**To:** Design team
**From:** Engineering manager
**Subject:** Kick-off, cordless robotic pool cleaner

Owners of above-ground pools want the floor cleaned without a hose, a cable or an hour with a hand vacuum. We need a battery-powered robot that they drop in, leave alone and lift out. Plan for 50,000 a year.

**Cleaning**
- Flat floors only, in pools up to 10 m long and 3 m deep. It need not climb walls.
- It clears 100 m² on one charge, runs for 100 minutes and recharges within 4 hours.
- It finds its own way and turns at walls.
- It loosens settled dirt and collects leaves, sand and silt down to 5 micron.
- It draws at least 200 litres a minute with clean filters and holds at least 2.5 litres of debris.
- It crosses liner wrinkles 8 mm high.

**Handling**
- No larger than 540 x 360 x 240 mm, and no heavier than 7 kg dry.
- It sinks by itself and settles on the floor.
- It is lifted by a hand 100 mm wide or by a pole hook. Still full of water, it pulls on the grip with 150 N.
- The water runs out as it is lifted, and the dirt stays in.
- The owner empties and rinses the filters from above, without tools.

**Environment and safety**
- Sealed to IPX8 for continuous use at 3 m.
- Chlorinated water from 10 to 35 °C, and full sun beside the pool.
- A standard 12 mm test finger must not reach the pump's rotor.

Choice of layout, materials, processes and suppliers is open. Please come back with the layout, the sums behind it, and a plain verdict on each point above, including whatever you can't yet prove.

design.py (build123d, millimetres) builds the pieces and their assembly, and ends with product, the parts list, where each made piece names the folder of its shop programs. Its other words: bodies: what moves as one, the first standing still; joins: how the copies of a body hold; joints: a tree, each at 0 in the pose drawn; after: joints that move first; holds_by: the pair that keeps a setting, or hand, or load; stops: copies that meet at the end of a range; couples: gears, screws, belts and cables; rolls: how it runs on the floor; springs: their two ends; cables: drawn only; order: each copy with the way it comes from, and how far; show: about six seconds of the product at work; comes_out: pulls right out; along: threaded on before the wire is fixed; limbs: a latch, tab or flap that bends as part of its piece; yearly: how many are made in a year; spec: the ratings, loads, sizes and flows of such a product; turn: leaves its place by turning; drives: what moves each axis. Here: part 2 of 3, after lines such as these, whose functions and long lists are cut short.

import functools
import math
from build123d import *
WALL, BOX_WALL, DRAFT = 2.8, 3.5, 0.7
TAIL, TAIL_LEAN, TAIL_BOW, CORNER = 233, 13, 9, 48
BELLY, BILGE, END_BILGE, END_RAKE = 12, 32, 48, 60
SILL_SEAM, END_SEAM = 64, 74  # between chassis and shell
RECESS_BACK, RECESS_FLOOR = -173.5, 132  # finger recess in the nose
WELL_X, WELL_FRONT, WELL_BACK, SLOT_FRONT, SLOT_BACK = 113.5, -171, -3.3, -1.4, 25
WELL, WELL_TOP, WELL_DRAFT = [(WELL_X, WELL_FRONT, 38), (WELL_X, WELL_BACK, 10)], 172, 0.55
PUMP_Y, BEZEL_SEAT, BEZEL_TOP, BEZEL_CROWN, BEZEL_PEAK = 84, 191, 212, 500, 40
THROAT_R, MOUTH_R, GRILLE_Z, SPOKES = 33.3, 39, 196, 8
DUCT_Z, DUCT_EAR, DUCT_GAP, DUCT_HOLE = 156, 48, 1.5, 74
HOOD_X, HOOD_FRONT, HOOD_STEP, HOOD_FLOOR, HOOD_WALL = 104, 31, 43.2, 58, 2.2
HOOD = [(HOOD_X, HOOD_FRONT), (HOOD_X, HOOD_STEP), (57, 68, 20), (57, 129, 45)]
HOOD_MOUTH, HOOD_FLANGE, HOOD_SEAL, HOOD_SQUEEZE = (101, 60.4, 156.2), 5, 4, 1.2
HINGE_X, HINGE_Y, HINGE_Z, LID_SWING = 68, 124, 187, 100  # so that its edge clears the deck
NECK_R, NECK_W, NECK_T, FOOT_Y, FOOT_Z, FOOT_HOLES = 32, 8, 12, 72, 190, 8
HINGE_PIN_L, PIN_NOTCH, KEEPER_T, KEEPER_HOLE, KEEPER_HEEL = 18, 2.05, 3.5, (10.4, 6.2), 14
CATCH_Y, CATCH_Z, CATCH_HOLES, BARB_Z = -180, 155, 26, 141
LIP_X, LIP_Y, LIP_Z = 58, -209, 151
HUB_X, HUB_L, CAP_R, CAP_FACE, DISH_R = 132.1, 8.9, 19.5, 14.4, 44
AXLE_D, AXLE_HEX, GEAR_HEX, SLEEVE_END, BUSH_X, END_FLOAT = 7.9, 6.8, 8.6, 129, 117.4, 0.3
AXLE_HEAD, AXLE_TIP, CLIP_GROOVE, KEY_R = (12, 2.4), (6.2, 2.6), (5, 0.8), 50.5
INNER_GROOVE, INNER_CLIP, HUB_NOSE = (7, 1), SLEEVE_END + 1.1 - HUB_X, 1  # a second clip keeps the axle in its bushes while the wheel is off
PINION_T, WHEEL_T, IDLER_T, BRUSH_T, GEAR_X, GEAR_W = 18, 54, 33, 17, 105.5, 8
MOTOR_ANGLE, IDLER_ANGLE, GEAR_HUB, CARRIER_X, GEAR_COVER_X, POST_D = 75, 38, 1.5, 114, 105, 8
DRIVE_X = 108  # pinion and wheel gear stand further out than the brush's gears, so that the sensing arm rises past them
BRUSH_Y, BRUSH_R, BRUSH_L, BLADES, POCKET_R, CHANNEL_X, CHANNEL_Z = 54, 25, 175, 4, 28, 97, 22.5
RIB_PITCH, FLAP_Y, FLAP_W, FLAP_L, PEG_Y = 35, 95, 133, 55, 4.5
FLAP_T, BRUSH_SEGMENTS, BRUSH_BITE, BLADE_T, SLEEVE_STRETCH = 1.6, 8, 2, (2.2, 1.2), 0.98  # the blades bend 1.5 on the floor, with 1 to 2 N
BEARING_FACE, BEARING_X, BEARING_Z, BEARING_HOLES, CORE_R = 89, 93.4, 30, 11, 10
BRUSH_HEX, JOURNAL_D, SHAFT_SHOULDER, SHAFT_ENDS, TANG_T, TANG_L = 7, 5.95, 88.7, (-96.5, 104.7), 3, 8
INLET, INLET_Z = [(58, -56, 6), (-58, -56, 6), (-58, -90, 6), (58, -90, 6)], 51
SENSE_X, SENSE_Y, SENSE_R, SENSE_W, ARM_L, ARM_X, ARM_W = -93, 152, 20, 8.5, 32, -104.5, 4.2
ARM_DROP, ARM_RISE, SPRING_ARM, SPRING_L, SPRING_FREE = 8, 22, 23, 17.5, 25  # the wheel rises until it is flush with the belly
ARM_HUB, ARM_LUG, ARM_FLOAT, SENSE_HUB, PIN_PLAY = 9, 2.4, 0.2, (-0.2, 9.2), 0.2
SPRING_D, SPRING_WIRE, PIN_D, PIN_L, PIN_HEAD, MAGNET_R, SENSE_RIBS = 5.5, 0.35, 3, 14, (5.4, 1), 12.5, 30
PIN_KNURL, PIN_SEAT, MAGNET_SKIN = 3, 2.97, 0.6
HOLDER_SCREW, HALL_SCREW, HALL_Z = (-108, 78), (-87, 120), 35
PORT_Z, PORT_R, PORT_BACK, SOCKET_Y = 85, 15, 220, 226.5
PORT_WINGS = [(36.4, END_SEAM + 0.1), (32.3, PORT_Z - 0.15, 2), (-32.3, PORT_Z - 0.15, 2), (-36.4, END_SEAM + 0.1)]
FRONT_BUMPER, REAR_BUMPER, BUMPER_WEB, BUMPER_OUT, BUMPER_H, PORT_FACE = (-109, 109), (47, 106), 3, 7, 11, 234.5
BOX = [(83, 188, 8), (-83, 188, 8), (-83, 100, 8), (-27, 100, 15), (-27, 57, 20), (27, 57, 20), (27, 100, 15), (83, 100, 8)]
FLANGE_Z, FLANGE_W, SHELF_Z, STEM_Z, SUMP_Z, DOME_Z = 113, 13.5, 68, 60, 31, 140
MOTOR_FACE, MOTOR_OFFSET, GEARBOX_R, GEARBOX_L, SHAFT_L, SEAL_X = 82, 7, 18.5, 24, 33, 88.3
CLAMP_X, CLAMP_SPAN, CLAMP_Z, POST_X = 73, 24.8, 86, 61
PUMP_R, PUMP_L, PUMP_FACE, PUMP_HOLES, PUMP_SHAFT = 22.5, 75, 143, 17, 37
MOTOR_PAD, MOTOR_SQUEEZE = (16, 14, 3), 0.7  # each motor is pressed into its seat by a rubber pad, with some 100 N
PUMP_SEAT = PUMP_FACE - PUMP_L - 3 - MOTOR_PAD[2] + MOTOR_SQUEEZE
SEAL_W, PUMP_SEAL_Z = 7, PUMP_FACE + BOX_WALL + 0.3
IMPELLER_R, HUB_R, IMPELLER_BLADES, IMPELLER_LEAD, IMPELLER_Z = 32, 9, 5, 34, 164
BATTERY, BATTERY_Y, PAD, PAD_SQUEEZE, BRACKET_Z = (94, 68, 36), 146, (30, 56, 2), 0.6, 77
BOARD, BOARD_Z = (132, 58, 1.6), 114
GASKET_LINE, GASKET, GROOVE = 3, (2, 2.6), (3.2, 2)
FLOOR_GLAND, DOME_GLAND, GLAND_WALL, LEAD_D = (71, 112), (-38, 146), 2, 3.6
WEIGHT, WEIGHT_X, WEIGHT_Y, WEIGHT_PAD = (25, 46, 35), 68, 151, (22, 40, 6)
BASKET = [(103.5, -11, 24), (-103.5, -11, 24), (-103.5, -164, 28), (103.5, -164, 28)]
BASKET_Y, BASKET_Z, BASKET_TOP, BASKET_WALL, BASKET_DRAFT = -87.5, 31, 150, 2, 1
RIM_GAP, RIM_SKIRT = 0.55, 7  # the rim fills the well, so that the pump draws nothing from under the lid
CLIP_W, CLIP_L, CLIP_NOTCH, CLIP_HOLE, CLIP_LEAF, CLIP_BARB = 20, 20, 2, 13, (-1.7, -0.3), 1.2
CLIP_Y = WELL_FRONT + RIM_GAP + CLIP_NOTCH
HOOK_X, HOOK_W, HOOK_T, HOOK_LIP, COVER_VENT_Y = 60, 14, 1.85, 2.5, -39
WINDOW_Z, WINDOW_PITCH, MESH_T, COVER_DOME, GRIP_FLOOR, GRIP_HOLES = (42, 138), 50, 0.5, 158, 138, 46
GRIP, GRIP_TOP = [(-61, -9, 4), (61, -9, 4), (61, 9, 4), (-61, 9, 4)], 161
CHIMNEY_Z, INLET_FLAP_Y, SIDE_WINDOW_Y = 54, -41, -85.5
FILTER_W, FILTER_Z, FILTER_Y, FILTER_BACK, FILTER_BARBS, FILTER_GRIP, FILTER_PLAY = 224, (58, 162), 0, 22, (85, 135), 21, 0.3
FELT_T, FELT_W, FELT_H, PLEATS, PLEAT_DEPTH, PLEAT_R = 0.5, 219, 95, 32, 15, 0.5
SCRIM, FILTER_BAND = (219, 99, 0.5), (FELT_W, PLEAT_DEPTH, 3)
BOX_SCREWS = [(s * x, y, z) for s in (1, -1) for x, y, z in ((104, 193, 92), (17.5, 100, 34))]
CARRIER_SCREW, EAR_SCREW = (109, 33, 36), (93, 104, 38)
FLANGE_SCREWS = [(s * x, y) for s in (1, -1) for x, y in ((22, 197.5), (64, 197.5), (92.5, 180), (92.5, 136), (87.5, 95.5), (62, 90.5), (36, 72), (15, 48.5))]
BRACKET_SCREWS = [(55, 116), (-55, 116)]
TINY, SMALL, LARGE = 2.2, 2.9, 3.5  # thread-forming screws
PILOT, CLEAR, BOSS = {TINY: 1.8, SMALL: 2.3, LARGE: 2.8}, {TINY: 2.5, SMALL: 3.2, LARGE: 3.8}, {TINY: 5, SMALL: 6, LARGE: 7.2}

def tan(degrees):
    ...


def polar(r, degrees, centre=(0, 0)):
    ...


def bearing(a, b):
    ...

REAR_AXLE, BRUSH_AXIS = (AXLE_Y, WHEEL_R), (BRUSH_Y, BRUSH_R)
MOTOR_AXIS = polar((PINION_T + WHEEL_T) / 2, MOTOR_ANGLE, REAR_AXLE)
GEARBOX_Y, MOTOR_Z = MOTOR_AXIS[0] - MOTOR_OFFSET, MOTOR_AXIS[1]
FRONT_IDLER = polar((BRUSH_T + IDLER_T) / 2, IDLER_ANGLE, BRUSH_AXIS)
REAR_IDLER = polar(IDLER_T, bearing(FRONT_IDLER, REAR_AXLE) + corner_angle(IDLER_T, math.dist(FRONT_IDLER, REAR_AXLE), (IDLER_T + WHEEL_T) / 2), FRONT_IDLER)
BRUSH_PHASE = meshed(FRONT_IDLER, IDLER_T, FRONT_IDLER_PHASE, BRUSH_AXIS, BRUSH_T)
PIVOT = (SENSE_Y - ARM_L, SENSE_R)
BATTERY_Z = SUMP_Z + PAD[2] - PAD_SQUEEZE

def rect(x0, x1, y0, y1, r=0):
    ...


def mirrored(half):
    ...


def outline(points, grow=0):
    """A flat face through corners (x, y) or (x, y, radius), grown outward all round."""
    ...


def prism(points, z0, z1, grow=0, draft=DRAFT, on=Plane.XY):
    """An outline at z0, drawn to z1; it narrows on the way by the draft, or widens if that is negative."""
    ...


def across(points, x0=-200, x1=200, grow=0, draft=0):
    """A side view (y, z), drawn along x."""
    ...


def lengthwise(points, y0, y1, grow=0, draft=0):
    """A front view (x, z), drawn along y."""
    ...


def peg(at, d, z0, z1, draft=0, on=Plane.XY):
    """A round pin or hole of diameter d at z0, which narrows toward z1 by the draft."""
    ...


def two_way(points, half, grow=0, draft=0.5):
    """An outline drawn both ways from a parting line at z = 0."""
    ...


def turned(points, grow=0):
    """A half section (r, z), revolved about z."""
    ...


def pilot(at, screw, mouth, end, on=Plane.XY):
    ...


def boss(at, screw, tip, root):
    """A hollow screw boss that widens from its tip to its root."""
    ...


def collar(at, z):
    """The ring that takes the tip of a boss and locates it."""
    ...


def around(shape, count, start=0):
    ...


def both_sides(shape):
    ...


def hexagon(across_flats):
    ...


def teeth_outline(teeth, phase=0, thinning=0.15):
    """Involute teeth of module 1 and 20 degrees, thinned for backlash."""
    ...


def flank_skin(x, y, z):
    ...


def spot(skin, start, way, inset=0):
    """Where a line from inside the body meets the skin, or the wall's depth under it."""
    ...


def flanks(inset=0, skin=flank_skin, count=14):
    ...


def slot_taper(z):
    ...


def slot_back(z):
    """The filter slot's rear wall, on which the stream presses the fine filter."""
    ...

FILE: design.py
# Axles, in the wheels' frame

def axle_section(head):
    """Head, shank, clip grooves and tip, without the hexagons."""
    (head_d, head_h), (tip_d, tip_l), (groove_d, groove_w), groove = AXLE_HEAD, AXLE_TIP, CLIP_GROOVE, HUB_L + 0.05
    inner = [(d / 2, INNER_CLIP - 0.05 + z) for d, z in ((AXLE_D, 0), (INNER_GROOVE[0], 0), INNER_GROOVE, (AXLE_D, INNER_GROOVE[1]))]
    return [(0, head - head_h), (head_d / 2, head - head_h, 0.4), (head_d / 2, head), (AXLE_D / 2, head), *inner, (AXLE_D / 2, 0.1), (tip_d / 2, 0.1), (tip_d / 2, groove), (groove_d / 2, groove),
            (groove_d / 2, groove + groove_w), (tip_d / 2, groove + groove_w), (tip_d / 2, HUB_L + tip_l - 0.4), (tip_d / 2 - 0.4, HUB_L + tip_l), (0, HUB_L + tip_l)]


FRONT_HEAD, REAR_HEAD = BUSH_X - 1 - END_FLOAT - HUB_X, DRIVE_X - GEAR_HUB - HUB_X
WHEEL_SEAT, GEAR_SEAT = (AXLE_HEX, 0.1, HUB_L - 0.2), (GEAR_HEX, REAR_HEAD, REAR_HEAD + 9)


def axle(head, seats):
    with BuildPart() as shaft:
        add(turned(axle_section(head)))
        add([prism(hexagon(size), z0, z1, draft=0) for size, z0, z1 in seats])
    return shaft.part


def make_front_axle():
    return axle(FRONT_HEAD, [WHEEL_SEAT])


def make_rear_axle():
    return axle(REAR_HEAD, [WHEEL_SEAT, GEAR_SEAT])


# Gears: z = 0 is the teeth's inner face

def webbed_gear(teeth, hub_d, hub_from, hub_to):
    rim = teeth / 2 - 3.5
    with BuildPart() as gear:
        extrude(teeth_outline(teeth), GEAR_W, dir=(0, 0, 1))
        add([peg((0, 0), 2 * rim, z, GEAR_W / 2 + s * WALL / 2, 1) for z, s in ((0, -1), (GEAR_W, 1))], mode=Mode.SUBTRACT)
        add([peg((0, 0), hub_d, GEAR_W / 2, z, 1) for z in (hub_from, hub_to)])
        add(around(prism(rect(hub_d / 2 - 1, rim + 1, -0.75, 0.75), 0.5, GEAR_W - 0.5, draft=0), 6))
    return gear.part


def make_wheel_gear():
    top = BUSH_X - 1 - END_FLOAT - DRIVE_X
    with BuildPart() as gear:
        add(webbed_gear(WHEEL_T, 14.6, -GEAR_HUB, top))
        add([prism(hexagon(GEAR_HEX + 0.15), -GEAR_HUB, top, draft=0), peg((0, 0), 10.6, -GEAR_HUB, -0.5, 45)], mode=Mode.SUBTRACT)
    return gear.part


def make_idler():
    with BuildPart() as gear:
        add(webbed_gear(IDLER_T, 12.6, -0.3, GEAR_W + 0.3))
        add([peg((0, 0), POST_D + 0.25, -1, GEAR_W + 1), peg((0, 0), POST_D + 1, GEAR_W + 0.3, GEAR_W - 0.3, 45)], mode=Mode.SUBTRACT)
    return gear.part


def d_shaft(z0, z1, flat_from, grow=0):
    """A 6 mm motor shaft with its flat of 5.5."""
    return peg((0, 0), 6 + 2 * grow, z0, z1) - prism(rect(2.5 + grow, 5, -5, 5), flat_from, z1 + 1, draft=0)


def make_pinion():
    """The end of the shaft's flat stops it inward, and its nose, 1 from the wheel arch, outward."""
    with BuildPart() as gear:
        extrude(teeth_outline(PINION_T), GEAR_W, dir=(0, 0, 1))
        add([peg((0, 0), 10, 0, -5, 1), peg((0, 0), 9, GEAR_W, GEAR_W + 0.8, 1)])
        add(turned([(4.7, WALL), (6.1, WALL), (6.2, GEAR_W), (4.6, GEAR_W)]), mode=Mode.SUBTRACT)
        add([d_shaft(-6, GEAR_W, -7, -0.03), peg((0, 0), 6.4, GEAR_W + 3, GEAR_W, 1), peg((0, 0), 7, -5, -4, 45)], mode=Mode.SUBTRACT)
    return gear.part


def make_brush_gear():
    with BuildPart() as gear:
        extrude(teeth_outline(BRUSH_T, BRUSH_PHASE), GEAR_W, dir=(0, 0, 1))
        add([peg((0, 0), 11, 0, -5.5), peg((0, 0), 6, GEAR_W, GEAR_W + 3)])
        add([turned([(3.15, 1.5), (5.5, 1.5), (5.6, GEAR_W), (3, GEAR_W)]), peg((0, 0), 2.6, GEAR_W + 3, 1.5, 1)], mode=Mode.SUBTRACT)
        add(prism(rect(-TANG_T / 2 - 0.1, TANG_T / 2 + 0.1, -6, 6), -6, -0.6, draft=0), mode=Mode.SUBTRACT)
    return gear.part


def make_gear_carrier():
    """Carries the brush's gear train inside the left sill."""
    x, y, z = CARRIER_SCREW
    with BuildPart() as carrier:
        add(across([(y + 7, 17, 3), (64, 17, 8), (113, 46, 8), (109, 63, 8), (66, z + 14, 10), (y + 7, z + 13)], CARRIER_X, CARRIER_X + WALL))
        add([peg(at, POST_D + 0.1, CARRIER_X, GEAR_COVER_X - 0.8, 0.6, Plane.YZ) for at in (FRONT_IDLER, REAR_IDLER)])
        add([prism([(x - 1, y), (x + 1, y), (x + 1, y + 6), (CARRIER_X + WALL, y + 7), (CARRIER_X + WALL, y + 9), (CARRIER_X, y + 9), (x - 1, y + 8)], z, z + 13, draft=0), peg((x, y), BOSS[LARGE], z, z + 13)])
        add([pilot(at, SMALL, GEAR_COVER_X - 1, CARRIER_X + 3, on=Plane.YZ) for at in (FRONT_IDLER, REAR_IDLER)], mode=Mode.SUBTRACT)
        add([peg(BRUSH_AXIS, 6.25, CARRIER_X - 1, CARRIER_X + 3, on=Plane.YZ), pilot((x, y), LARGE, z, z + 13)], mode=Mode.SUBTRACT)
    return carrier.part


def make_gear_cover():
    """The train's inner plate; the brush gear's hub runs in its open ring."""
    (x, y, z), back = EAR_SCREW, GEAR_COVER_X - WALL
    with BuildPart() as cover:
        add(across([(44, 21, 1), (64, 21, 4), (113, 36, 4), (113, 64, 10), (62, 52, 12), (44, 33, 6)], back, GEAR_COVER_X))
        add(across(rect(y - 6, y + 6, z - 0.05, z + WALL + 0.05), back, x - 4.5, draft=0.5))
        add([peg((x, y), CLEAR[SMALL], z - 1, z + 4), prism(rect(x - 6, x, y - 1.6, y + 1.6), z - 1, z + 4, draft=0)], mode=Mode.SUBTRACT)
        add([peg(at, d, GEAR_COVER_X, GEAR_COVER_X - deep, on=Plane.YZ) for at in (FRONT_IDLER, REAR_IDLER) for d, deep in ((POST_D, 0.8), (CLEAR[SMALL], 3))], mode=Mode.SUBTRACT)
        add(peg(BRUSH_AXIS, 11.3, back - 1, GEAR_COVER_X + 1, on=Plane.YZ), mode=Mode.SUBTRACT)
    return cover.part


# Brush: the axis is z

def make_brush_shaft():
    start, end = SHAFT_ENDS
    with BuildPart() as shaft:
        add(turned([(0, start), (JOURNAL_D / 2 - 0.5, start), (JOURNAL_D / 2, start + 0.5), (JOURNAL_D / 2, end - 0.5), (JOURNAL_D / 2 - 0.5, end), (0, end)]))
        with BuildSketch():
            Polygon(*hexagon(BRUSH_HEX), align=None)
        extrude(amount=SHAFT_SHOULDER, both=True)
        with BuildSketch(Plane.XY.offset(end)):
            with GridLocations(0, TANG_T + JOURNAL_D, 1, 2):
                Rectangle(2 * JOURNAL_D, JOURNAL_D)
        extrude(amount=-TANG_L, mode=Mode.SUBTRACT)
    return shaft.part


def core_section():
    """The extrusion's outline, with a keyway under each row of blades, and its holes."""
    rim = [polar(r, 45 + 90 * k + a) for k in range(4) for r, a in ((CORE_R - 1.4, 8), *((CORE_R, 8 + 74 * j / 10) for j in range(11)), (CORE_R - 1.4, 82))]
    chambers = [[polar(r, 90 * k + a) for r, a in ((5.7, -22), (8.3, -24), (8.5, -8), (8.5, 8), (8.3, 24), (5.7, 22), (5.7, 0))] for k in range(4)]
    return rim, [hexagon(BRUSH_HEX + 0.1), *chambers]


def make_brush_core():
    rim, holes = core_section()
    with BuildPart() as core:
        with BuildSketch():
            Polygon(*rim, align=None)
            for hole in holes:
                Polygon(*hole, align=None, mode=Mode.SUBTRACT)
        extrude(amount=BRUSH_L / 2, both=True)
    return core.part


def make_brush_sleeve():
    pitch, reach, (root, tip) = BRUSH_L / BRUSH_SEGMENTS, BRUSH_R + BRUSH_BITE, BLADE_T
    with BuildPart() as sleeve:
        with BuildSketch():
            Circle(CORE_R + WALL)
            with PolarLocations(0, BLADES):
                add(outline([(CORE_R, -root / 2), (reach, -tip / 2, 0.5), (reach, tip / 2, 0.5), (CORE_R, root / 2)]))
            Circle(CORE_R * SLEEVE_STRETCH, mode=Mode.SUBTRACT)
            with PolarLocations(CORE_R, BLADES):
                Rectangle(2.4, root)
        extrude(amount=BRUSH_L / 2, both=True)
        notch = turned([(CORE_R + 5, -0.8), (reach + 1, -1.5), (reach + 1, 1.5), (CORE_R + 5, 0.8)])
        with Locations(*((0, 0, k * pitch - BRUSH_L / 2) for k in range(1, BRUSH_SEGMENTS))):
            add(notch, mode=Mode.SUBTRACT)
    return sleeve.part


def make_brush_bearing():
    """y is up, and z = 0 is the face toward the brush."""
    top, width, span = BEARING_Z - BRUSH_R, 7.5, BEARING_HOLES + 4
    with BuildPart() as block:
        add(prism(mirrored([(5.3, -5.3, 4.5), (5.3, top - WALL), (span, top - WALL), (span, top)]), 0, width, draft=0.5))
        add([peg((0, 0), JOURNAL_D + 0.25, 0, width), peg((0, 0), JOURNAL_D + 1, 0, 0.6, 45)], mode=Mode.SUBTRACT)
        add([peg((s * BEARING_HOLES, BEARING_X - BEARING_FACE), CLEAR[SMALL], 0, -top, on=Plane.XZ) for s in (1, -1)], mode=Mode.SUBTRACT)
    return block.part


def make_valve_flap():
    """Seats on z = 0 and bends at its groove; one drains the belly, one shuts the basket's inlet."""
    barb = turned([(0, 0), (1.95, 0), (1.95, WALL), (2.7, WALL), (2.7, WALL + 0.6), (1.2, WALL + 3.2), (0, WALL + 3.2)])
    rib = across([(13, -1), (14, -5.5), (FLAP_L, -5.5), (FLAP_L, -1)], -1, 1)
    with BuildPart() as flap:
        add(prism(rect(-FLAP_W / 2, FLAP_W / 2, 0, FLAP_L, 3), 0, -FLAP_T, draft=0))
        add(across([(9, -FLAP_T), (12, -FLAP_T), (11.2, -1), (9.8, -1)]), mode=Mode.SUBTRACT)
        with GridLocations(RIB_PITCH, 0, 3, 1):
            add([rib, barb.moved(Location((0, PEG_Y, 0)))])
    return flap.part


# Sensing wheel

def wheel_magnet():
    """Hard ferrite, which neither rusts in the pool nor weakens in the melt; it is moulded in."""
    return make_magnet().moved(Location((MAGNET_R, 0, MAGNET_SKIN)))


def make_sensing_wheel():
    with BuildPart() as roller:
        with BuildSketch():
            Circle(SENSE_R)
            with PolarLocations(SENSE_R, SENSE_RIBS, 3):
                Rectangle(2, 1.5, mode=Mode.SUBTRACT)
        extrude(amount=SENSE_W)
        add([peg((0, 0), 2 * SENSE_R - 6, z0, z1, 1) for z0, z1 in ((0, 3), (SENSE_W, 5.5))], mode=Mode.SUBTRACT)
        add([*(peg((0, 0), 7.5, SENSE_W / 2, z, 1) for z in SENSE_HUB), prism([(SENSE_R - 2, -4.2), (SENSE_R - 2, 4.2), (MAGNET_R - 4.2, 4.2, 4), (MAGNET_R - 4.2, -4.2, 4)], 3, 0)])
        add([peg((0, 0), PIN_D + PIN_PLAY, *SENSE_HUB), peg((MAGNET_R, 0), 4, 0, MAGNET_SKIN), wheel_magnet()], mode=Mode.SUBTRACT)
    return roller.part


SPRING_SEAT, ARM_PEG = BELLY + SPRING_L - SENSE_R, 4
LUGS = (ARM_X + ARM_W / 2 + ARM_FLOAT + ARM_LUG / 2, ARM_X + ARM_W / 2 - ARM_HUB - ARM_FLOAT - ARM_LUG / 2)


def make_sensing_arm():
    """The pivot is z, the wheel lies along x, and y is up. The heel stops its drop, the spring's peg its rise."""
    heel = [polar(math.hypot(x, BELLY - SENSE_R), math.degrees(math.atan2(BELLY - SENSE_R, x)) + ARM_DROP) for x in (3.5, 7)]
    lever = [(0, 3.5), (-12, SPRING_SEAT + 3.5, 3), (-SPRING_ARM - 3.5, SPRING_SEAT + 3.5, 1), (-SPRING_ARM - 3.5, SPRING_SEAT), (-13.5, SPRING_SEAT), (-4.2, 1)]
    with BuildPart() as arm:
        add([two_way(shape, ARM_W / 2, draft=0) for shape in (rect(-4, ARM_L + 4, -4, 4, 3.95), lever, [(3, -3), *heel, (7.5, -3)])])
        add([prism(rect(4, ARM_L - 4, -2.2, 2.2, 1.5), s * ARM_W / 2, s * 1, draft=1) for s in (1, -1)], mode=Mode.SUBTRACT)
        add(peg((-SPRING_ARM, 0), 3.8, -SPRING_SEAT, ARM_PEG - SPRING_SEAT, 3, Plane.XZ))
        add(peg((0, 0), 7.4, 0, ARM_W / 2 - ARM_HUB, 1))
        add([peg((x, 0), d, -ARM_HUB, ARM_W) for x, d in ((0, PIN_D + PIN_PLAY), (ARM_L, PIN_SEAT))], mode=Mode.SUBTRACT)
    return arm.part


def make_sensor_holder():
    y, z = PIVOT
    stop = z + (SPRING_SEAT - ARM_PEG) / math.cos(math.radians(ARM_RISE)) - (SPRING_ARM + 1.8) * tan(ARM_RISE)
    lug = [(y - 7, BELLY), (y + 6, BELLY), (y + 4.2, z + 4.2, 4), (y - 4.2, z + 4.2, 4)]
    with BuildPart() as holder:
        add(prism(rect(-118.5, -99, 66, y + 8, 4), BELLY, BELLY - WALL, draft=10))
        for x in LUGS:
            add(across(lug) & prism(rect(x - ARM_LUG / 2, x + ARM_LUG / 2, y - 10, y + 10), BELLY, z + 6, draft=0.5))
        add([prism(rect(-115.2, -99.7, 88.2, 90), BELLY, BELLY + WALL), peg((ARM_X, y - SPRING_ARM), 3.9, BELLY, stop, 2)])
        add([peg(PIVOT, PIN_SEAT, -120, -95, on=Plane.YZ), peg(HOLDER_SCREW, CLEAR[SMALL], 0, BELLY), peg(HOLDER_SCREW, 6.1, BELLY - WALL, BELLY - 0.9, 45)], mode=Mode.SUBTRACT)
    return holder.part


def pin_section():
    head_d, head_h = PIN_HEAD
    return [(0, -PIN_L), (PIN_D / 2 - 0.4, -PIN_L), (PIN_D / 2, -PIN_L + 0.6), (PIN_D / 2, 0), (head_d / 2, 0), (head_d / 2, head_h - 0.3), (head_d / 2 - 0.3, head_h), (0, head_h)]


def make_headed_pin():
    """Knurled at its tip, where it bites into the plastic."""
    with BuildPart() as pin:
        add(turned(pin_section()))
    return pin.part


def make_arm_spring():
    with BuildPart() as spring:
        with BuildSketch():
            Circle(SPRING_D / 2)
            Circle(SPRING_D / 2 - SPRING_WIRE, mode=Mode.SUBTRACT)
        extrude(amount=SPRING_L)
    return spring.part


# Sealed motor box, T-shaped: drive motors, battery and board in the bar, the pump motor in the stem

CLAMP_SCREWS = [(s * CLAMP_X, GEARBOX_Y + k * CLAMP_SPAN) for s in (1, -1) for k in (1, -1)]
BOARD_HOLES = [(s * POST_X, k * CLAMP_SPAN) for s in (1, -1) for k in (1, -1)]
GLAND_HOLES = [(s * FLOOR_GLAND[0], FLOOR_GLAND[1]) for s in (1, -1)]


def box_room(depth=0):
    stem = [(26, 125), (-26, 125), (-26, 58, 19), (26, 58, 19)]
    parts = [prism(BOX, FLANGE_Z, SHELF_Z - depth, depth, 0.6), prism(stem, SHELF_Z, STEM_Z - depth, depth, 0.6), prism(rect(-50, 50, 111, 182, 2), SHELF_Z, SUMP_Z - depth, depth, 0.6)]
    return parts[0].fuse(*parts[1:]) - peg((0, PUMP_Y), 23 - 2 * depth, PUMP_SEAT - depth, STEM_Z - 6, -3)


def tie(at, to, z0, z1, thick=1.6):
    """A rib in plan from one point to another, thinner toward z1."""
    return prism(rect(0, math.dist(at, to), -thick / 2, thick / 2), z0, z1, draft=0.5).moved(Location((*at, 0), (0, 0, bearing(at, to))))


def to_box_wall(at):
    return tuple(outline(BOX, 1.2).outer_wire().closest_points(Vertex(*at, 0))[0])[:2]


def gasket_ring(width, z0, z1):
    return prism(BOX, z0, z1, GASKET_LINE + width / 2, 0) - prism(BOX, z0, z1, GASKET_LINE - width / 2, 0)


def make_motor_box():
    under = FLANGE_Z - BOX_WALL
    with BuildPart() as guides:  # they stand the pump motor upright until the cover takes it
        add([*both_sides(prism(rect(18, 34, PUMP_Y + 9, PUMP_Y + 11), STEM_Z - 1, 100, draft=0.5)), prism(rect(-1, 1, 54, PUMP_Y - 20), STEM_Z - 1, 100, draft=0.5)])
        add(box_room(1), mode=Mode.INTERSECT)
        add([peg((0, PUMP_Y), 2 * PUMP_R + 0.3, STEM_Z - 2, 101, -0.5), peg((0, PUMP_Y), 2 * PUMP_R, 96, 101, -20)], mode=Mode.SUBTRACT)
    with BuildPart() as inside:
        for x in (POST_X, CLAMP_X):
            add(both_sides(prism(rect(x - 0.8, x + 0.8, GEARBOX_Y - CLAMP_SPAN + 2, GEARBOX_Y + CLAMP_SPAN - 2), CLAMP_Z, SHELF_Z - 1, draft=-0.5)))
        add(peg((GEARBOX_Y, MOTOR_Z), 2 * GEARBOX_R, -90, 90, on=Plane.YZ), mode=Mode.SUBTRACT)
        add(both_sides(prism(rect(MOTOR_FACE - 0.03, MOTOR_FACE + 2, GEARBOX_Y - 14, GEARBOX_Y + 17), SHELF_Z - 1, MOTOR_Z + 14, draft=0.55)))
        add([boss(at, SMALL, CLAMP_Z, SHELF_Z) for at in CLAMP_SCREWS] + [boss(at, SMALL, BRACKET_Z, SHELF_Z) for at in BRACKET_SCREWS])
        add([r for y in (BATTERY_Y - 20, BATTERY_Y + 20) for r in both_sides(prism(rect(BATTERY[0] / 2 + 0.2, 51, y - 1.1, y + 1.1), SUMP_Z - 1, STEM_Z, draft=0.5))])
        add([prism(rect(x - 1.1, x + 1.1, BATTERY_Y + BATTERY[1] / 2 + 0.1, 183), SUMP_Z - 1, STEM_Z, draft=0.5) for x in (-30, 30)])
    with BuildPart() as box:
        add(box_room(BOX_WALL))
        add(prism(BOX, FLANGE_Z, under, FLANGE_W, 0))
        add(both_sides(prism(rect(84, BOX_SCREWS[0][0] + 5, 186, 200, 5), FLANGE_Z, under, draft=0)))
        add([tie(at, to_box_wall(at), under, under - 9) for at in FLANGE_SCREWS] + [tie(at[:2], to_box_wall(at[:2]), under, at[2] + 3, 2) for at in BOX_SCREWS[::2]])
        add([prism(rect(x - 1, x + 1, *span), under, SHELF_Z - BOX_WALL, draft=0.5) for x in (-64, -43, 43, 64) for span in ((189, 194.5), (93.5, 99))])
        add([tie(at[:2], (at[0], 110), STEM_Z - BOX_WALL, at[2] + 3, 2) for at in BOX_SCREWS[1::2]])
        add([peg(at, BOSS[SMALL], under - 9, under, -DRAFT) for at in FLANGE_SCREWS] + [peg(at, BOSS[LARGE], at[2], top, -DRAFT) for at, top in zip(BOX_SCREWS, (under, STEM_Z - BOX_WALL) * 2)])
        add(both_sides(peg(MOTOR_AXIS, 20.8, MOTOR_FACE + 2, SEAL_X + 8, 1, Plane.YZ)))
        add(box_room(), mode=Mode.SUBTRACT)
        add([inside.part, guides.part])
        holes = [pilot(at, SMALL, FLANGE_Z, under - 9) for at in FLANGE_SCREWS] + [pilot(at, LARGE, at[2], top) for at, top in zip(BOX_SCREWS, (FLANGE_Z, STEM_Z - BOX_WALL) * 2)]
        holes += [h for d, x0, x1, lead in ((12.2, MOTOR_FACE - 1, SEAL_X, 0), (15.95, SEAL_X, SEAL_X + 8, 0), (16.7, SEAL_X + 8, SEAL_X + 7, 20)) for h in both_sides(peg(MOTOR_AXIS, d, x0, x1, lead, Plane.YZ))]
        add([*holes, *(peg(at, d, SHELF_Z - 4, top) for at in GLAND_HOLES for d, top in ((12.3, SHELF_Z + 1), (19, SHELF_Z - GLAND_WALL))), gasket_ring(GROOVE[0], FLANGE_Z - GROOVE[1], FLANGE_Z)], mode=Mode.SUBTRACT)
    return box.part


def cover_room(depth=0):
    """The dome over the board and the tower over the pump motor."""
    low = FLANGE_Z - (0 if depth else 3)
    return [prism(rect(-69, 69, 119, 188, 5), low, DOME_Z + depth, depth, 1), peg((0, PUMP_Y), 2 * (PUMP_R + 0.8 + depth), low, PUMP_FACE + depth, 1)]


def make_box_cover():
    """No screw pierces it inside the gasket: two pegs in the pump motor's tapped holes take the torque."""
    top, mouth, posts = FLANGE_Z + BOX_WALL, PUMP_SEAL_Z + 2 * SEAL_W + 0.7, [(s * DUCT_EAR, PUMP_Y) for s in (1, -1)]
    with BuildPart() as cover:
        add(prism(BOX, FLANGE_Z, top, FLANGE_W, 0))
        add(prism(mirrored([(HOOD_X, HOOD_STEP + 0.7), HOOD[2], (HOOD[2][0], 100)]), FLANGE_Z, top, 0.5, 0))  # the hood's floor
        add(prism(BOX, FLANGE_Z, FLANGE_Z - 2, -0.3, 5) - prism(BOX, FLANGE_Z, FLANGE_Z - 2, -2, 0))
        add([*cover_room(BOX_WALL), peg((0, PUMP_Y), 21.2, PUMP_FACE, mouth, 1)])
        add([peg(at, 6.6, DUCT_Z, top, -1) for at in posts] + [tie(at, (at[0] / 2, PUMP_Y), top, DOME_Z, 2) for at in posts])
        add([tie((x, 117.5), (x, 102), top, top + 6, 2) for x in (-62, -32, 32, 62)] + [tie((s * 70.5, y), (s * 88, y), top, top + 6, 2) for s in (1, -1) for y in (128, 153, 172)])
        add(cover_room(), mode=Mode.SUBTRACT)
        holes = [peg(at, CLEAR[SMALL], FLANGE_Z, top) for at in FLANGE_SCREWS] + [h for at in posts for h in (pilot(at, SMALL, DUCT_Z, DUCT_Z - 12), peg(at, 4.2, FLANGE_Z, DUCT_Z - 11, 1))]
        holes += [peg((0, PUMP_Y), 13.2, PUMP_FACE, mouth), peg((0, PUMP_Y), 14.2, PUMP_FACE, PUMP_FACE + 0.6, 45), peg((0, PUMP_Y), 15.95, PUMP_SEAL_Z, mouth), peg((0, PUMP_Y), 16.7, mouth, mouth - 1, 20), peg(DOME_GLAND, 12.3, DOME_Z, DOME_Z + 4), peg(DOME_GLAND, 19, DOME_Z + GLAND_WALL, DOME_Z + 4)]
        add(holes, mode=Mode.SUBTRACT)
        with Locations(*((s * PUMP_HOLES, PUMP_Y, PUMP_FACE) for s in (1, -1))):
            add(turned([(0, 0), (1.6, 0), (1.55, -3.5), (0.5, -5), (0, -5)]))
    return cover.part

def make_box_gasket():
    with BuildPart() as gasket:
        add(gasket_ring(GASKET[0], 0, GASKET[1]))
        fillet(gasket.faces().filter_by(Plane.XY).edges(), 0.7)
    return gasket.part


CLAMP_FOOT, CLAMP_LIP, CLAMP_BORE = CLAMP_Z - MOTOR_Z, MOTOR_FACE - GEARBOX_L - CLAMP_X - 0.4, GEARBOX_R + 0.3
CLAMP_PAD = (-5, GEARBOX_R + MOTOR_PAD[2] - MOTOR_SQUEEZE)


def saddle(r, x):
    """An arch on two short legs, across the gearbox."""
    legs = Wire.make_polygon([(x, -r, 0), (x, -r - 0.1, CLAMP_FOOT - 1), (x, r + 0.1, CLAMP_FOOT - 1), (x, r, 0)], close=False)
    return Wire([Edge.make_three_point_arc((x, r, 0), (x, 0, r), (x, -r, 0)), *legs.edges()])


def clamp_bore(grow=0):
    return Solid.make_loft([saddle(CLAMP_BORE + grow - step, x) for step, x in ((1, -40), (1, CLAMP_LIP - 0.4), (0, CLAMP_LIP), (0, 30))], ruled=True)


def pad_pocket(depth=0):
    (x, top), (long, wide, _) = CLAMP_PAD, MOTOR_PAD
    return prism(rect(x - long / 2, x + long / 2, -wide / 2, wide / 2), top + depth, 15, depth + 0.3, -1)


def make_motor_clamp():
    """A saddle whose pad presses the gearbox into its cradle, with a lip behind its shoulder and two posts for the board. The origin is on the gearbox's axis."""
    foot, post, lip = CLAMP_FOOT, POST_X - CLAMP_X, CLAMP_LIP
    with BuildPart() as clamp:
        add(Solid.extrude(Face(saddle(CLAMP_BORE + 2.2, -30)), (60, 0, 0)) & prism(rect(lip - 2.2, 6, -30, 30), foot, 25))
        add(prism(rect(lip - 2.2, 6, -CLAMP_SPAN - 4, CLAMP_SPAN + 4, 2), foot, foot + WALL))
        add(pad_pocket(2))
        add([clamp_bore(), pad_pocket()], mode=Mode.SUBTRACT)
        add([boss((post, s * CLAMP_SPAN), SMALL, BOARD_Z - MOTOR_Z, foot + WALL) for s in (1, -1)])
        add([peg((0, s * CLAMP_SPAN), CLEAR[SMALL], foot, 0) for s in (1, -1)], mode=Mode.SUBTRACT)
    return clamp.part


def pad(size, radius):
    with BuildPart() as sheet:
        with BuildSketch():
            RectangleRounded(*size[:2], radius)
        extrude(amount=size[2])
    return sheet.part


def make_motor_pad():
    return pad(MOTOR_PAD, 1)


def make_battery_bracket():
    (x, y), low = BRACKET_SCREWS[0], BATTERY_Z + BATTERY[2] + PAD[2] - PAD_SQUEEZE
    half, end = PAD[0] / 2, BATTERY_Y + PAD[1] / 2
    with BuildPart() as bracket:
        add(prism(mirrored([(x + 4.5, y - 5, 4), (x + 4.5, y + 5, 4), (half, y + 5, 6), (half, end, 3)]), BRACKET_Z, BRACKET_Z + WALL, draft=0))
        add([tie((k, y - 3), (k, end - 2), BRACKET_Z, low) for k in (2 - half, 0, half - 2)] + [tie((6 - x, y - 2), (x - 6, y - 2), BRACKET_Z, low + 1)])
        add([peg(at, CLEAR[SMALL], BRACKET_Z, BRACKET_Z + WALL) for at in BRACKET_SCREWS], mode=Mode.SUBTRACT)
    return bracket.part


def make_battery_pad():
    return pad(PAD, 3)


def make_trim_weight():
    with BuildPart() as weight:
        with BuildSketch():
            RectangleRounded(WEIGHT[0], WEIGHT[2], 1)
        extrude(amount=WEIGHT[1] / 2, both=True)
    return weight.part


def make_weight_pad():
    """The box's shelf squeezes it by 30%, and so holds the weight in its pocket."""
    return pad(WEIGHT_PAD, 3)


def make_main_board():
    with BuildPart() as board:
        with BuildSketch():
            RectangleRounded(*BOARD[:2], 3)
            with Locations(*BOARD_HOLES):
                Circle(CLEAR[SMALL] / 2, mode=Mode.SUBTRACT)
        extrude(amount=BOARD[2])
    return board.part


# Pump

HOOD_RIM, DUCT_TOP = FLANGE_Z + BOX_WALL + 0.1, GRILLE_Z - DUCT_GAP


def hood_face(z):
    """The flange leans like the filter slot's wall, so that the shell wedges the seal tight as it comes down."""
    return slot_back(z) + WALL + HOOD_SEAL - HOOD_SQUEEZE


def hood_mouth():
    """The chamber behind the filter slot, and its way over the box's flange."""
    half, low, high = HOOD_MOUTH
    mouth = lengthwise(rect(-half, half, low, high, 2), HOOD_FRONT - 2, HOOD_STEP, 0, DRAFT)
    return mouth - across(rect(HOOD_STEP - 2.5, HOOD_STEP + 1, 0, HOOD_RIM))


def hood_room(depth=0):
    """Round the pump's tower and up the duct."""
    bell = turned([(0, DUCT_Z - 1), (41.5, DUCT_Z - 1), (41.5, DUCT_Z + depth), (THROAT_R + 0.35 + depth, DUCT_Z + depth, 7 - depth), (THROAT_R + depth, DUCT_TOP), (0, DUCT_TOP)])
    room = prism(mirrored(HOOD), HOOD_RIM, DUCT_Z + depth, depth - HOOD_WALL, 1) + bell.moved(Location((0, PUMP_Y, 0)))
    return room if depth == HOOD_WALL else room & across(rect(HOOD_STEP, 200, 0, 250))


def make_pump_duct():
    """Its rim ends under the grille, with room for what the mouldings stray; on that side of the impeller a gap costs no suction."""
    half, low, high = HOOD_MOUTH[0] + HOOD_FLANGE, HOOD_MOUTH[1] - HOOD_FLANGE, HOOD_MOUTH[2] + HOOD_FLANGE
    plate = rect(-half, half, HOOD_FRONT - 5, hood_face(HOOD_RIM) + 2.6)
    with BuildPart() as flange:
        add([prism(plate, HOOD_RIM, z, draft=0.5) for z in (low, high)])
        add(across([(0, 0), (hood_face(0), 0), (hood_face(200), 200), (0, 200)]), mode=Mode.SUBTRACT)
    with BuildPart() as duct:
        add([hood_room(HOOD_WALL), prism(rect(-HOOD_X, HOOD_X, HOOD_FRONT, HOOD_STEP), HOOD_RIM, HOOD_FLOOR), flange.part])
        chamfer(duct.faces().sort_by(Axis.Z)[-1].edges(), 0.8)
        add([hood_room(), hood_mouth(), cover_room(BOX_WALL + 0.2)[0]], mode=Mode.SUBTRACT)
        add([peg((s * DUCT_EAR, PUMP_Y), CLEAR[SMALL], DUCT_Z, DUCT_Z + HOOD_WALL) for s in (1, -1)], mode=Mode.SUBTRACT)
    return duct.part


HOOD_WINDOW = (2 * HOOD_MOUTH[0], HOOD_MOUTH[2] - HOOD_MOUTH[1])


def make_hood_seal():
    with BuildPart() as seal:
        with BuildSketch():
            RectangleRounded(*(size + 2 * HOOD_FLANGE for size in HOOD_WINDOW), 2)
            RectangleRounded(*HOOD_WINDOW, 2, mode=Mode.SUBTRACT)
        extrude(amount=HOOD_SEAL)
    return seal.part


def twisted(section):
    """One blade's sector of a left-handed screw; section gives the corners (r, z) for the height of the screw's surface."""
    angles = [360 / IMPELLER_BLADES * k / 8 for k in range(9)]
    return Solid.make_loft([Wire.make_polygon([(*polar(r, a), z) for r, z in section(3 + IMPELLER_LEAD * (1 / IMPELLER_BLADES - a / 360))]) for a in angles])


def make_impeller():
    seat = PUMP_FACE + PUMP_SHAFT - IMPELLER_Z
    swept = [polar(HUB_R - 1.5, 69), (*polar(21, 67), 25), (*polar(IMPELLER_R + 2, 46), 4), (*polar(IMPELLER_R + 5, 24), 20), (*polar(IMPELLER_R + 2, 2), 2), (*polar(19, 10), 30), polar(HUB_R - 1.5, 4)]
    with BuildPart() as blade:
        add(twisted(lambda z: [(HUB_R - 3, z - 1), (IMPELLER_R + 8, z - 1), (IMPELLER_R + 8, z + 1), (HUB_R - 3, z + 1)]))
        add(prism(swept, -2, 20, draft=0), mode=Mode.INTERSECT)
        add(peg((0, 0), 2 * IMPELLER_R, -2, 20), mode=Mode.INTERSECT)
    with BuildPart() as impeller:
        add(peg((0, 0), 2 * HUB_R - 5, 0, seat + 2))
        add(around(twisted(lambda z: [(5.5, 0), (HUB_R - z * tan(1), 0), (HUB_R, z), (HUB_R - (seat - z) * tan(1), seat), (HUB_R - 1.8, seat + 2), (5.5, seat + 2)]), IMPELLER_BLADES))
        add(around(blade.part, IMPELLER_BLADES))
        add([turned([(4.8, 0), (HUB_R - 1.8, 0), (HUB_R - 2.1, seat - 0.5), (5.1, seat - 0.5)]), d_shaft(0, seat, -1, 0.04), peg((0, 0), 6.8, 0, seat - 6.5, 2), peg((0, 0), 3.2, 0, seat + 2)], mode=Mode.SUBTRACT)
    return impeller.part


# Lid hinges and catch. The hinge pieces' origin is on the hinge's axis

def foot_channel(low):
    """Takes the heads of the two screws."""
    foot, top = FOOT_Y - HINGE_Y, FOOT_Z - HINGE_Z
    channel = prism(rect(-3.1, 3.1, foot - FOOT_HOLES - 6, foot + FOOT_HOLES + 3.1), top - WALL, low, draft=-0.5)
    return channel.fuse(*(peg((0, foot + k * FOOT_HOLES), CLEAR[SMALL], top - WALL, top) for k in (1, -1)))


def make_hinge_arm():
    spoke, half, top, foot = 175 + LID_SWING, NECK_T / 2, FOOT_Z - HINGE_Z, FOOT_Y - HINGE_Y
    line = Wire([Edge.make_line((0, 0), polar(NECK_R, spoke)), Edge.make_three_point_arc(*(polar(NECK_R, a) for a in (spoke, 225, 180)))])
    band = lambda width, x0, x1: Solid.extrude(Face(line.offset_2d(width / 2)), (0, 0, x1 - x0)).moved(Plane.YZ.offset(x0).location)
    shoe = [(foot - FOOT_HOLES - 4, top), (foot - FOOT_HOLES - 4, top - 4), (-NECK_R + 2, -12), (-NECK_R + 2, top)]
    with BuildPart() as arm:
        add([band(NECK_W, -half, half), across(shoe, -half, half)])
        add(both_sides(band(NECK_W - 5.4, 1.4, half) + across([(-NECK_R - 6.2, 0.4), (-NECK_R - 6.2, -7), (-NECK_R + 0.6, -8.4), (-NECK_R + 0.6, 0.4)], 1.4, half)), mode=Mode.SUBTRACT)
        add(peg((0, 0), 10, -half, half, on=Plane.YZ))
        add([peg((0, 0), 4.25, -9, 9, on=Plane.YZ), foot_channel(-13)], mode=Mode.SUBTRACT)
    return arm.part


def make_pin_keeper():
    """Shuts the hinge pin in its two notches."""
    (x, y), top, slot, end = KEEPER_HOLE, -PIN_NOTCH, NECK_T / 2 + 0.5, HINGE_PIN_L / 2 + 0.2
    with BuildPart() as keeper:
        add(prism(mirrored([(slot, 7.2), (slot, -5), (end + 2, -5), (end + 2, 0), (x + 4, y - 3, 1), (x + 4, KEEPER_HEEL, 3)]), top, top - KEEPER_T, draft=0))
        add(both_sides(prism(rect(end, end + 2, -5, 2.4), top, 2)))
        add(both_sides(peg(KEEPER_HOLE, CLEAR[SMALL], top, top - KEEPER_T)), mode=Mode.SUBTRACT)
    return keeper.part


CATCH_LEAF = (RECESS_BACK - 3.5, RECESS_BACK - 2.2)


def make_lid_catch():
    """The lip under the lid's nose, and a leaf behind it, whose barb rides out from under the strike when the lip is lifted."""
    (front, back), under, step = CATCH_LEAF, CATCH_Z - WALL, CATCH_Y - 5
    leaf = [(front - 0.2, under + 1), (back - 0.2, under + 1), (back, BARB_Z + 0.25), (back + 1.2, BARB_Z - 0.9), (back + 1.2, BARB_Z - 1.4), (back - 0.2, BARB_Z - 5), (front + 0.2, BARB_Z - 5)]
    with BuildPart() as catch:
        with BuildSketch(Plane.XY.offset(LIP_Z)):
            with BuildLine():
                ThreePointArc((-LIP_X, step - 12), (0, LIP_Y), (LIP_X, step - 12))
                Polyline((LIP_X, step - 12), (LIP_X, step), (-LIP_X, step), (-LIP_X, step - 12))
            make_face()
        extrude(amount=-WALL)
        add(prism(rect(-CATCH_HOLES - 5, CATCH_HOLES + 5, step - 2, back - 0.2, 1), CATCH_Z, under, draft=0) + prism(rect(-CATCH_HOLES - 5, CATCH_HOLES + 5, step - 2, step), under, LIP_Z, draft=0))
        add(across(leaf, -9, 9))
        add([peg((s * CATCH_HOLES, CATCH_Y), CLEAR[SMALL], under, CATCH_Z) for s in (1, -1)], mode=Mode.SUBTRACT)
    return catch.part


# Bumpers and charging port, trapped in the seam

def bumper(end, x0, x1, web_in):
    """A rounded bar along the nose (-1) or the tail (1), with a web and a head behind the shell's wall."""
    def section(x, shape):
        at, ahead = (spot(flank_skin, (x + dx, 0, END_SEAM), (0, end, 0)) for dx in (0, 0.5))
        out = Vector(at.Y - ahead.Y, ahead.X - at.X).normalized() * end
        return outline(shape).outer_wire().moved(Plane(at, x_dir=out, z_dir=out.cross(Vector(0, 0, 1))).location)

    def bar(size):
        middle, half = BUMPER_WEB / 2, BUMPER_H / 2 * (0.5 + 0.5 * size)
        return [(0.05, middle - half), (BUMPER_OUT * size, middle - half + 0.6, 3.4 * size), (BUMPER_OUT * size, middle + half - 0.6, 3.4 * size), (0.05, middle + half)]

    ends, steps = ((0, 0.25), (1, 0.58), (2.8, 0.83), (5.5, 0.97), (9, 1)), max(round((x1 - x0) / 16), 4)
    stations = [*((x0 + run, size) for run, size in ends), *((x0 + 9 + (x1 - x0 - 18) * k / steps, 1) for k in range(1, steps)), *((x1 - run, size) for run, size in ends[::-1])]
    hook = [(1, 0), (1, BUMPER_WEB - 0.02), (-WALL - 1.2, BUMPER_WEB - 0.02), (-WALL - 1.4, 7), (-WALL - 2.9, 7), (-WALL - 3.7, 0)]
    with BuildPart() as strip:
        add(Solid.make_loft([section(x, bar(size)) for x, size in stations]))
        add(Solid.make_loft([section(x0 + 3 + (x1 - x0 - 6) * k / steps, hook) for k in range(steps + 1)]) & prism(rect(x0 + web_in + 0.2, x1 - web_in - 0.2, -300, 300), 60, 90, draft=0))
    return strip.part


def make_front_bumper():
    return bumper(-1, *FRONT_BUMPER, 8)


def make_left_bumper():
    return bumper(1, *REAR_BUMPER, 6)


def make_right_bumper():
    with BuildPart() as strip:
        add(mirror(make_left_bumper(), Plane.YZ, mode=Mode.PRIVATE))
    return strip.part


def make_port_holder():
    ring = lambda d, y0, y1, draft: peg((0, PORT_Z), d, -y0, -y1, draft, Plane.XZ)
    with BuildPart() as holder:
        add(lengthwise(PORT_WINGS, PORT_BACK, PORT_FACE, 0, DRAFT) & flanks())
        add(lengthwise(rect(-41, 41, PORT_Z - 19, PORT_Z - 9, 1), PORT_BACK, PORT_BACK + WALL) - both_sides(lengthwise(rect(34, 50, END_SEAM, PORT_Z), PORT_BACK, PORT_FACE)))
        add(lengthwise(PORT_WINGS, PORT_BACK, TAIL - 4, -2, 1), mode=Mode.SUBTRACT)
        add(ring(2 * PORT_R, PORT_BACK, PORT_FACE, DRAFT))
        add([ring(25.6, PORT_FACE, SOCKET_Y, DRAFT), ring(12.2, PORT_BACK, PORT_FACE, 0), ring(25.6, PORT_BACK, SOCKET_Y - WALL, 1)], mode=Mode.SUBTRACT)
    return holder.part


def make_port_cap():
    """A soft plug; z = 0 lies on the port's rim."""
    with BuildPart() as cap:
        add(turned([(0, 2.8), (9.6, 2.8), (10, 2.1), (10.6, 2.1), (11, 2.8), (PORT_R - 1, 2.8, 1.5), (PORT_R - 1, 0), (12.7, 0), (12.7, -2), (13.1, -3), (12.7, -4), (12.4, -6), (10.2, -6), (10, 0.4), (0, 0.6)]))
        add(prism(rect(-4, 4, PORT_R - 3, PORT_R + 2, 1.5), 0, 1.8, draft=3))  # a tab to pull it by
    return cap.part


# Basket with 180 micron mesh: 3.6 litres over its walls, 3.1 inside

def basket_form(z0, z1, grow=0):
    return prism(BASKET, z0, z1, grow - (BASKET_TOP - z0) * tan(BASKET_DRAFT), BASKET_DRAFT)


def chimney(depth=0):
    return prism(rect(-66.5, 66.5, INLET_FLAP_Y - FLAP_L, INLET_FLAP_Y, 3), CHIMNEY_Z - (0 if depth else WALL), BASKET_Z - 1, depth, -1)


def basket_windows():
    """Those of the front, the back, the left and the right."""
    pane = lambda middle: rect(middle - WINDOW_PITCH / 2 + 3.5, middle + WINDOW_PITCH / 2 - 3.5, *WINDOW_Z, 3)
    ends = [[lengthwise(pane(k * WINDOW_PITCH), *span) for k in (-1, 0, 1)] for span in ((-155, -200), (-20, 25))]
    return [*ends, *([across(pane(SIDE_WINDOW_Y + k * WINDOW_PITCH / 2), s * 95, s * 140) for k in (-1, 1)] for s in (1, -1))]


RIM = mirrored([(CLIP_W / 2 + 0.2, WELL_FRONT + CLIP_NOTCH), (CLIP_W / 2 + 0.2, WELL_FRONT), *WELL])
RIM_BACK, HOOK_UNDER = WELL_BACK - RIM_GAP, BASKET_TOP + BASKET_WALL + 0.3


def hook_windows(rise=0):
    """The mould reaches the hooks' lips through them."""
    return both_sides(prism(rect(HOOK_X - HOOK_W / 2, HOOK_X + HOOK_W / 2, RIM_BACK - HOOK_T - HOOK_LIP, RIM_BACK - HOOK_T), HOOK_UNDER + rise, BASKET_TOP - BASKET_WALL - 1, draft=-1))


def make_basket():
    """The cover's rear edge hinges under two hooks, and its clip catches under the skirt in front."""
    under, skirt = BASKET_TOP - BASKET_WALL, BASKET_TOP - RIM_SKIRT
    hook = prism(rect(HOOK_X - HOOK_W / 2, HOOK_X + HOOK_W / 2, RIM_BACK - HOOK_T - HOOK_LIP, RIM_BACK), BASKET_TOP, HOOK_UNDER + BASKET_WALL, draft=1)
    ribs = [prism(rect(k * WINDOW_PITCH / 2 - 1.6, k * WINDOW_PITCH / 2 + 1.6, -200, 20), under, BASKET_Z, draft=0.5) for k in (-3, -1, 1, 3)]
    ribs += [prism(rect(-130, 130, SIDE_WINDOW_Y + k * WINDOW_PITCH - 1.6, SIDE_WINDOW_Y + k * WINDOW_PITCH + 1.6), under, BASKET_Z, draft=0.5) for k in (-1, 1)]
    with BuildPart() as basket:
        add([basket_form(under, BASKET_Z, 3) & rib for rib in ribs])
        add([basket_form(BASKET_TOP, BASKET_Z), prism(RIM, BASKET_TOP, skirt, -RIM_GAP, 2) - prism(RIM, skirt, under, -RIM_GAP - 1.75, 0.5), *both_sides(hook)])
        add(hook_windows(), mode=Mode.SUBTRACT)
        add(basket_form(BASKET_TOP, BASKET_Z + BASKET_WALL, -BASKET_WALL) - chimney(BASKET_WALL), mode=Mode.SUBTRACT)
        add([chimney(), prism(INLET, CHIMNEY_Z - 3, CHIMNEY_Z, draft=0), *(peg((k * RIB_PITCH, INLET_FLAP_Y - PEG_Y), 4, CHIMNEY_Z - 3, CHIMNEY_Z) for k in (-1, 0, 1))], mode=Mode.SUBTRACT)
        add([pane for side in basket_windows() for pane in side], mode=Mode.SUBTRACT)
    return basket.part


def mesh_size(windows):
    return windows * WINDOW_PITCH, WINDOW_Z[1] - WINDOW_Z[0] + 8


def mesh_panel(windows):
    with BuildPart() as panel:
        with BuildSketch():
            RectangleRounded(*mesh_size(windows), 3)
        extrude(amount=MESH_T)
    return panel.part


def make_long_mesh():
    return mesh_panel(3)


def make_short_mesh():
    return mesh_panel(2)


def cover_form(depth=0):
    """The raised middle of the basket's cover, and the oval hollow for the hand."""
    rings = [outline(BASKET, grow).outer_wire().moved(Location((0, 0, z - depth))) for grow, z in ((-3.6 - depth / 5, BASKET_TOP + BASKET_WALL), (-17 - depth / 5, COVER_DOME))]
    hollow = prism(rect(-66, 66, BASKET_Y - 38, BASKET_Y + 38, 37.5), COVER_DOME + 1, GRIP_FLOOR - depth, depth, 15)
    return Solid.make_loft(rings, ruled=True), hollow


def clip_seat(depth=0):
    return prism(rect(-CLIP_W / 2, CLIP_W / 2, WELL_FRONT, CLIP_Y + CLIP_L), BASKET_TOP + BASKET_WALL - depth, COVER_DOME + 1, depth + 0.2, -1)


def make_basket_cover():
    (dome, hollow), (room, well), posts = cover_form(), cover_form(BASKET_WALL), [(s * GRIP_HOLES, BASKET_Y) for s in (1, -1)]
    with BuildPart() as cover:
        add([prism(RIM, BASKET_TOP, BASKET_TOP + BASKET_WALL, -RIM_GAP, 1), dome])
        add([room - clip_seat(BASKET_WALL), clip_seat()], mode=Mode.SUBTRACT)
        add(prism(BASKET, BASKET_TOP, BASKET_TOP - 4, -BASKET_WALL - 0.3, 4) - prism(BASKET, BASKET_TOP - 4, BASKET_TOP, -3.8, 1))
        add(well & across(rect(-200, 0, 100, COVER_DOME - 1)))
        add(hollow, mode=Mode.SUBTRACT)
        add([collar(at, GRIP_FLOOR) for at in posts])
        add([*(peg(at, CLEAR[LARGE], GRIP_FLOOR - 3, GRIP_FLOOR) for at in posts), peg((0, CLIP_Y + CLIP_HOLE), CLEAR[TINY], BASKET_TOP, COVER_DOME)], mode=Mode.SUBTRACT)
        add(both_sides(prism(rect(HOOK_X - HOOK_W / 2, HOOK_X + HOOK_W / 2, RIM_BACK - HOOK_T, 0), BASKET_TOP, HOOK_UNDER, 0.2, -1)), mode=Mode.SUBTRACT)
        with Locations((0, COVER_VENT_Y)), GridLocations(3.5, 0, 3, 1):  # air vents
            add(prism(rect(-0.6, 0.6, -3, 3, 0.5), COVER_DOME - 3, COVER_DOME + 1, draft=0), mode=Mode.SUBTRACT)
    return cover.part


def make_basket_handle():
    with BuildPart() as handle:
        add(prism(GRIP, GRIP_TOP - 8, GRIP_TOP, draft=2))
        fillet(handle.faces().sort_by(Axis.Z)[-1].edges(), 2)
        add(prism(GRIP, GRIP_TOP - 8, GRIP_TOP - 2, -2, 2), mode=Mode.SUBTRACT)
        add([boss((s * GRIP_HOLES, 0), LARGE, GRIP_FLOOR, GRIP_TOP - 2) for s in (1, -1)])
    return handle.part


CLIP_TOP, CLIP_ROOF = COVER_DOME - BASKET_TOP, 1.6


def clip_pilot(mouth=BASKET_WALL):
    return peg((CLIP_HOLE, 0), PILOT[TINY], 1 - CLIP_TOP, -mouth, on=Plane.XZ)


def make_basket_clip():
    """Screwed to the cover. Some 7 N on its tab bend the leaf out, and the barb leaves the skirt: x points into the basket from the rim's edge, y is up from its top."""
    (out, inner), seat, under, catch = CLIP_LEAF, BASKET_WALL, CLIP_TOP - CLIP_ROOF, -RIM_SKIRT - 0.1
    leaf = [(out, CLIP_TOP, 1), (out, -17, 0.5), (inner + 0.4, -17, 0.5), (inner + 0.4, catch - 3), (CLIP_BARB, catch - 0.5), (CLIP_BARB, catch), (inner, catch), (inner, under, 0.6)]
    feet = [(2.5, under), (2.5, seat), (4, seat), (4, under), (CLIP_L - 1.5, under), (CLIP_L - 1.5, seat), (CLIP_L, seat), (CLIP_L, CLIP_TOP, 1)]
    with BuildPart() as clip:
        add([two_way(leaf + feet, CLIP_W / 2), peg((CLIP_HOLE, 0), BOSS[TINY] - 0.4, -seat, -under - 0.5, on=Plane.XZ)])
        add(clip_pilot(), mode=Mode.SUBTRACT)
    return clip.part


# Fine filter: a pleated 3 micron felt and a flat, open scrim, between a ribbed frame and a snapped retainer

FILTER = rect(-FILTER_W / 2, FILTER_W / 2, *FILTER_Z, 4)
FILTER_MIDDLE, SCRIM_Y = sum(FILTER_Z) / 2, FILTER_BACK - PLEAT_DEPTH
PLEAT_RUN, PLEAT_RISE, PLEAT_BEND = (FELT_W + 1) / PLEATS / 2, PLEAT_DEPTH - 2 * (PLEAT_R + FELT_T), PLEAT_R + FELT_T / 2
PLEAT_LEG = math.sqrt(PLEAT_RUN ** 2 + PLEAT_RISE ** 2 - 4 * PLEAT_BEND ** 2)
PLEAT_LEAN = math.degrees(math.atan2(PLEAT_RUN, PLEAT_RISE) - math.atan2(2 * PLEAT_BEND, PLEAT_LEG))


def barb_slots():
    return [across(rect(FILTER_Y + 2.9, FILTER_Y + 6.3, z - 5.5, z + 5.5), FILTER_W / 2 - 3, FILTER_W / 2 + 30) for z in FILTER_BARBS]


def make_filter_frame():
    """A wedge like its slot: the back seats on the slot's wall all round, and the top shuts the slot."""
    (low, high), pitch, back = FILTER_Z, (FILTER_W - 14) / 5, SLOT_BACK + 1
    side = lambda z: WELL_X - slot_taper(z) - FILTER_PLAY
    grip = mirrored([(70, high - 1), (63, high + FILTER_GRIP, 6)])
    ear = [(side(high) - 2, high - 2), (side(high), high - 2), (side(high), high + 3), (WELL_X + 3, high + 3), (WELL_X + 3, high + 5), (side(high) - 2, high + 5)]
    with BuildPart() as frame:
        add(lengthwise(mirrored([(side(low), low, 4), (side(high), high)]), FILTER_Y, back, 0, DRAFT))
        add(both_sides(lengthwise(ear, FILTER_Y, back, 0, DRAFT)))
        add(lengthwise(rect(-side(high), side(high), high - 1.9, high), FILTER_Y, SLOT_FRONT + slot_taper(high) + FILTER_PLAY, 0, DRAFT))
        add(lengthwise(grip, FILTER_Y, FILTER_Y + 14, 0, DRAFT) - lengthwise(mirrored([(67, high - 3), (60.6, high + FILTER_GRIP - 3.2, 3)]), FILTER_Y + 14, FILTER_Y, 0, DRAFT))
        add([lengthwise(FILTER, FILTER_Y, FILTER_BACK, -2, DRAFT), across([(slot_back(0), 0), (40, 0), (40, 200), (slot_back(200), 200)], grow=0.02)], mode=Mode.SUBTRACT)
        panes = [rect((k - 0.5) * pitch + 1.5, (k + 0.5) * pitch - 1.5, *span, 2) for k in range(-2, 3) for span in ((low + 7, FILTER_MIDDLE - 1.5), (FILTER_MIDDLE + 1.5, high - 7))]
        add([lengthwise(pane, FILTER_BACK, back) for pane in panes], mode=Mode.SUBTRACT)
        add([s for slot in barb_slots() for s in both_sides(slot)], mode=Mode.SUBTRACT)
    return frame.part


def pleat_face(side):
    """The felt's back (1) or front (-1) face, with y = 0 at the front tips: its first end, its folds and its last end."""
    centre = lambda k: ((k - PLEATS) * PLEAT_RUN, PLEAT_DEPTH / 2 + (PLEAT_RISE / 2 if k % 2 else -PLEAT_RISE / 2))
    radius = lambda k: PLEAT_BEND + (side if k % 2 else -side) * FELT_T / 2
    folds = [(centre(k)[0], centre(k)[1] + (1 if k % 2 else -1) * radius(k) / math.sin(math.radians(PLEAT_LEAN)), radius(k)) for k in range(1, 2 * PLEATS)]
    return [polar(radius(0), -PLEAT_LEAN, centre(0)), *folds, polar(radius(0), 180 + PLEAT_LEAN, centre(2 * PLEATS))]


def make_filter_felt():
    with BuildPart() as felt:
        extrude(outline(pleat_face(1) + pleat_face(-1)[::-1]), FELT_H / 2, both=True)
    return felt.part


def make_filter_band():
    """Shuts the pleats' ends and seals them in the frame."""
    return pad(FILTER_BAND, 1)


def make_filter_scrim():
    return pad(SCRIM, 2)


def make_filter_retainer():
    side, catch, back = FILTER_W / 2 - 2.3, FILTER_Y + 3, SCRIM_Y - SCRIM[2]
    with BuildPart() as retainer:
        add([lengthwise(FILTER, catch, y, -2.3, DRAFT) for y in (FILTER_Y + 0.5, back)])
        add([lengthwise(FILTER, back, FILTER_Y + 2.5, -4.2, DRAFT), lengthwise(FILTER, FILTER_Y, back, -7)], mode=Mode.SUBTRACT)
        add([b for z in FILTER_BARBS for b in both_sides(prism([(side - 1, catch), (side + 0.9, catch), (side + 0.9, catch + 0.6), (side - 1, catch + 3.4)], z - 5, z + 5, draft=0))])
    return retainer.part
